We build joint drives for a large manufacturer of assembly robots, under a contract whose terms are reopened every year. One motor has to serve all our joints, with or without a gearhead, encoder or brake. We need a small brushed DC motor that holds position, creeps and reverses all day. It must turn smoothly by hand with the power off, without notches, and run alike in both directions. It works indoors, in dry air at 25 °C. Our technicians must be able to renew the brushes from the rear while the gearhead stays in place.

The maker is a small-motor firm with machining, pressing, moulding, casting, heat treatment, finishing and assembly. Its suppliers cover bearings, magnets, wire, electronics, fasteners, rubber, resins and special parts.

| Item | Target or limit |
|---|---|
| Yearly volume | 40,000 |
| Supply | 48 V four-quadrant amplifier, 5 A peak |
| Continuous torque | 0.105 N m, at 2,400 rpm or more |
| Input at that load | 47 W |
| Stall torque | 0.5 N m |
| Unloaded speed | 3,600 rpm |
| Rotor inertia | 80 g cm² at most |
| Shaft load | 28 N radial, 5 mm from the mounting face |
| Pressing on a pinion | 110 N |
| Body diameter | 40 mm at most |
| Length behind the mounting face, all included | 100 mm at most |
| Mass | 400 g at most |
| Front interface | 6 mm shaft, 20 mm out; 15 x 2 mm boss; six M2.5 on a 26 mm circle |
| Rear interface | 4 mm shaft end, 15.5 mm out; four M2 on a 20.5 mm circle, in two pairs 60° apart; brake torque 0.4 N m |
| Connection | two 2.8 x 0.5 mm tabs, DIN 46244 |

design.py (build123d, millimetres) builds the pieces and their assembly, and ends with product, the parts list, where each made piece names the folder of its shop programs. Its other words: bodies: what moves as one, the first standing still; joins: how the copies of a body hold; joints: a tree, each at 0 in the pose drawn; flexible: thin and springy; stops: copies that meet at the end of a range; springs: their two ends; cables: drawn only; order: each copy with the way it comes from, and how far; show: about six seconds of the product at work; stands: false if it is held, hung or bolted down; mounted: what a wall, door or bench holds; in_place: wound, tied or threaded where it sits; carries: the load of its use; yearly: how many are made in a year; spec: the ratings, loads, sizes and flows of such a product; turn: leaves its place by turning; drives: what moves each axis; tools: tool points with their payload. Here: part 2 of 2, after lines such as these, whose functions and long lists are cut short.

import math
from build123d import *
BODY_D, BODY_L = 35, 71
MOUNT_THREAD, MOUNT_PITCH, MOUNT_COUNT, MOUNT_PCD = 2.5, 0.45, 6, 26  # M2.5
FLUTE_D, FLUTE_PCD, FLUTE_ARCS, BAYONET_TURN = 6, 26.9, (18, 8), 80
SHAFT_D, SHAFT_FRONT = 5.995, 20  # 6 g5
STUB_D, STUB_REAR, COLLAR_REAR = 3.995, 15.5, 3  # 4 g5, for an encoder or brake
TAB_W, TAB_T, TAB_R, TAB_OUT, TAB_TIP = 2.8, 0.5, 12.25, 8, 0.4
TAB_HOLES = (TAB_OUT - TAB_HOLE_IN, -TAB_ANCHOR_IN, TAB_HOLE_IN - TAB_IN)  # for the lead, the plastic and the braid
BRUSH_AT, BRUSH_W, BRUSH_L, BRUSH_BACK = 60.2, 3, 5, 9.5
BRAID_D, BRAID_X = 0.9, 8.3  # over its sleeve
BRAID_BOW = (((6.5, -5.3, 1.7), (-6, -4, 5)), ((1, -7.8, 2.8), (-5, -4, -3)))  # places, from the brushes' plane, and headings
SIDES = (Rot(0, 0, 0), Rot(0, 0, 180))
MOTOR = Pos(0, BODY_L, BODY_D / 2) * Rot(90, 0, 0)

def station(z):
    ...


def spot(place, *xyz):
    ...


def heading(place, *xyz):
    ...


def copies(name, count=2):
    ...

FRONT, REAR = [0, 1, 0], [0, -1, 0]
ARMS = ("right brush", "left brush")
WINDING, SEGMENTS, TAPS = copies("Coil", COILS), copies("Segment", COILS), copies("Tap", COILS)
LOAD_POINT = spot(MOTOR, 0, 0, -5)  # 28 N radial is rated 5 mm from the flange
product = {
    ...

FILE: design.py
    # One rail: 48 V from an outside four-quadrant amplifier, 0.97 A continuous and 4.3 A at stall; its stop circuit cuts that rail.
    # Lower terminal, braid, right brush, segment, tap, the winding in two parallel paths, left brush, braid, upper terminal.
    # The motor has no board, brake, encoder or sensor. Each braid is 0.25 mm2 in a glass sleeve, soldered into its terminal's
    # inner hole. It passes close by the arm's pivot, and is 17.4 long where the full lift needs 14.8.
    "cables": [{"d": BRAID_D, "finish": "#d8c9a0 plastic", "through": [
        [name, spot(MOTOR * side, BRAID_X, -BRUSH_W / 2, BRUSH_AT), heading(MOTOR * side, 0, -1, 0)],
        *[["stator", spot(station(BRUSH_AT) * side, *at), heading(MOTOR * side, *way)] for at, way in BRAID_BOW],
        ["stator", spot(MOTOR * side, 0, -TAB_R, BODY_L + TAB_HOLES[-1]), heading(MOTOR * side, 0, -1, -1)]]} for name, side in zip(ARMS, SIDES)],
    "drives": [{"joint": "shaft", "by": ["Magnet-1", WINDING[0]], "rated": 0.105, "peak": 0.5, "speed": 3600 * 6}],  # by all 13 coils
    "tools": [{"on": "Shaft-1", "at": LOAD_POINT, "payload_kg": 2.86}],
    "order": [
        {"put": ["Housing-1"]},
        {"put": ["Front flange-1"], "from": FRONT, "travel": 15},
        {"put": ["Magnet sleeve-1"], "from": FRONT, "travel": 50},
        # The magnet goes in unmagnetised; the jig centres and clocks it while the adhesive cures, and it is magnetised in the housing.
        {"put": ["Magnet-1"], "from": REAR, "travel": 65},
        {"put": ["Bearing outer ring-1", "Bearing inner ring-1"], "from": FRONT, "travel": 10},
        {"group": "rotor", "steps": [
            {"put": ["Shaft-1"]},
            {"put": ["Commutator plate-1"], "from": FRONT, "travel": 90},  # moulded round the shaft, not slid on
            {"group": "commutator", "steps": [
                {"put": SEGMENTS},
                {"put": ["Commutator hub-1"], "from": REAR, "travel": 20},  # moulded into the shell, not slid in
            ]},
            {"put": ["@commutator"], "from": REAR, "travel": 40},
            # The coils are wound on a mandrel, flattened, rolled and baked to a tube, which is then centred and bonded on the plate
            *[{"put": [name], "in_place": "wound"} for name in WINDING],
            {"put": TAPS, "from": REAR, "travel": 40},
            {"put": ["Potting-1"], "in_place": "poured"},
            {"put": ["Bandage-1"], "in_place": "wound"},
        ]},
        # The finished rotor is balanced with dabs of putty, which differ from one to the next and are not drawn
        {"put": ["@rotor"], "from": REAR, "travel": 95},
        {"put": ["Shim-2"], "from": REAR, "travel": 25},
        # The clamp goes down the flutes onto the foot of the rear seat, and is turned in its groove.
        {"put": ["Clamp-1"], "from": REAR, "travel": 40, "turn": {"at": spot(MOTOR, 0, 0, 0), "axis": FRONT, "angle": BAYONET_TURN}},
        {"group": "brush unit", "steps": [
            {"put": copies("Terminal")},
            {"put": ["Brush carrier-1"], "from": FRONT, "travel": 30},  # moulded round the terminals, not slid on
            {"put": ["Rear plate-1"], "from": REAR, "travel": 20},
            {"put": ["Bearing outer ring-2", "Bearing inner ring-2"], "from": REAR, "travel": 15},
            # Arm and slack spring are threaded on the pin first. With the pin's tip in its hole the foot is still above the skirt:
            # one gripper holds the arm, the other swings the foot over its seat, and the pin is pressed to the bottom.
            *[step for k, way in ((1, -1), (2, 1)) for step in (
                {"group": f"arm {k}", "steps": [
                    {"put": [f"Brush arm-{k}"]},
                    {"put": [f"Brush-{k}"], "from": [way, 0, 0], "travel": 8},
                    {"put": [f"Brush spring-{k}"], "from": [0, 0, way], "travel": 15},
                    {"put": [f"Pivot pin-{k}"], "from": FRONT, "travel": 15},
                ]},
                {"put": [f"@arm {k}"], "from": FRONT, "travel": 15},
            )],
        ]},
        # With the brushes pinned apart, the unit slides straight in on its keys. It comes off the same way, for new brushes.
        {"put": ["@brush unit"], "from": REAR, "travel": 40},
        {"put": copies("Screw"), "from": REAR, "travel": 20},
        {"put": ["Shim-1"], "from": FRONT, "travel": 20},
        {"put": ["Retaining ring-1"], "from": FRONT, "travel": 20},
        {"put": ["Shim-3"], "from": REAR, "travel": 20},
        {"put": ["Retaining ring-2"], "from": REAR, "travel": 20},
    ],
    "show": [
        {"move": {"shaft": 180}, "seconds": 1},
        {"move": {"shaft": 1440}, "seconds": 3, "steady": True},
        {"move": {"shaft": 720}, "seconds": 2},
    ],
    "carries": [{"on": ["Shaft-1"], "newtons": 28}],
    "stands": False,
    "mounted": ["Front flange-1"],
    "spec": {
        "grams": 340, "volts": 48,
        "watts": 47,
        "size": [BODY_D, SHAFT_FRONT + BODY_L + STUB_REAR, BODY_D],
        "mates": [["Front flange-1", f"PCD {MOUNT_PCD}"], ["Front flange-1", "M2.5"], ["Rear plate-1", "M2"]],
        "loads": [{"on": "Shaft-1", "newtons": 28, "way": [0, 0, -1], "at": LOAD_POINT},
                  {"on": "Shaft-1", "newtons": 110, "way": REAR, "at": spot(MOTOR, 0, 0, -SHAFT_FRONT)},  # pressing on a pinion
                  {"joint": "shaft", "newton_metres": 0.5}],
    },
}
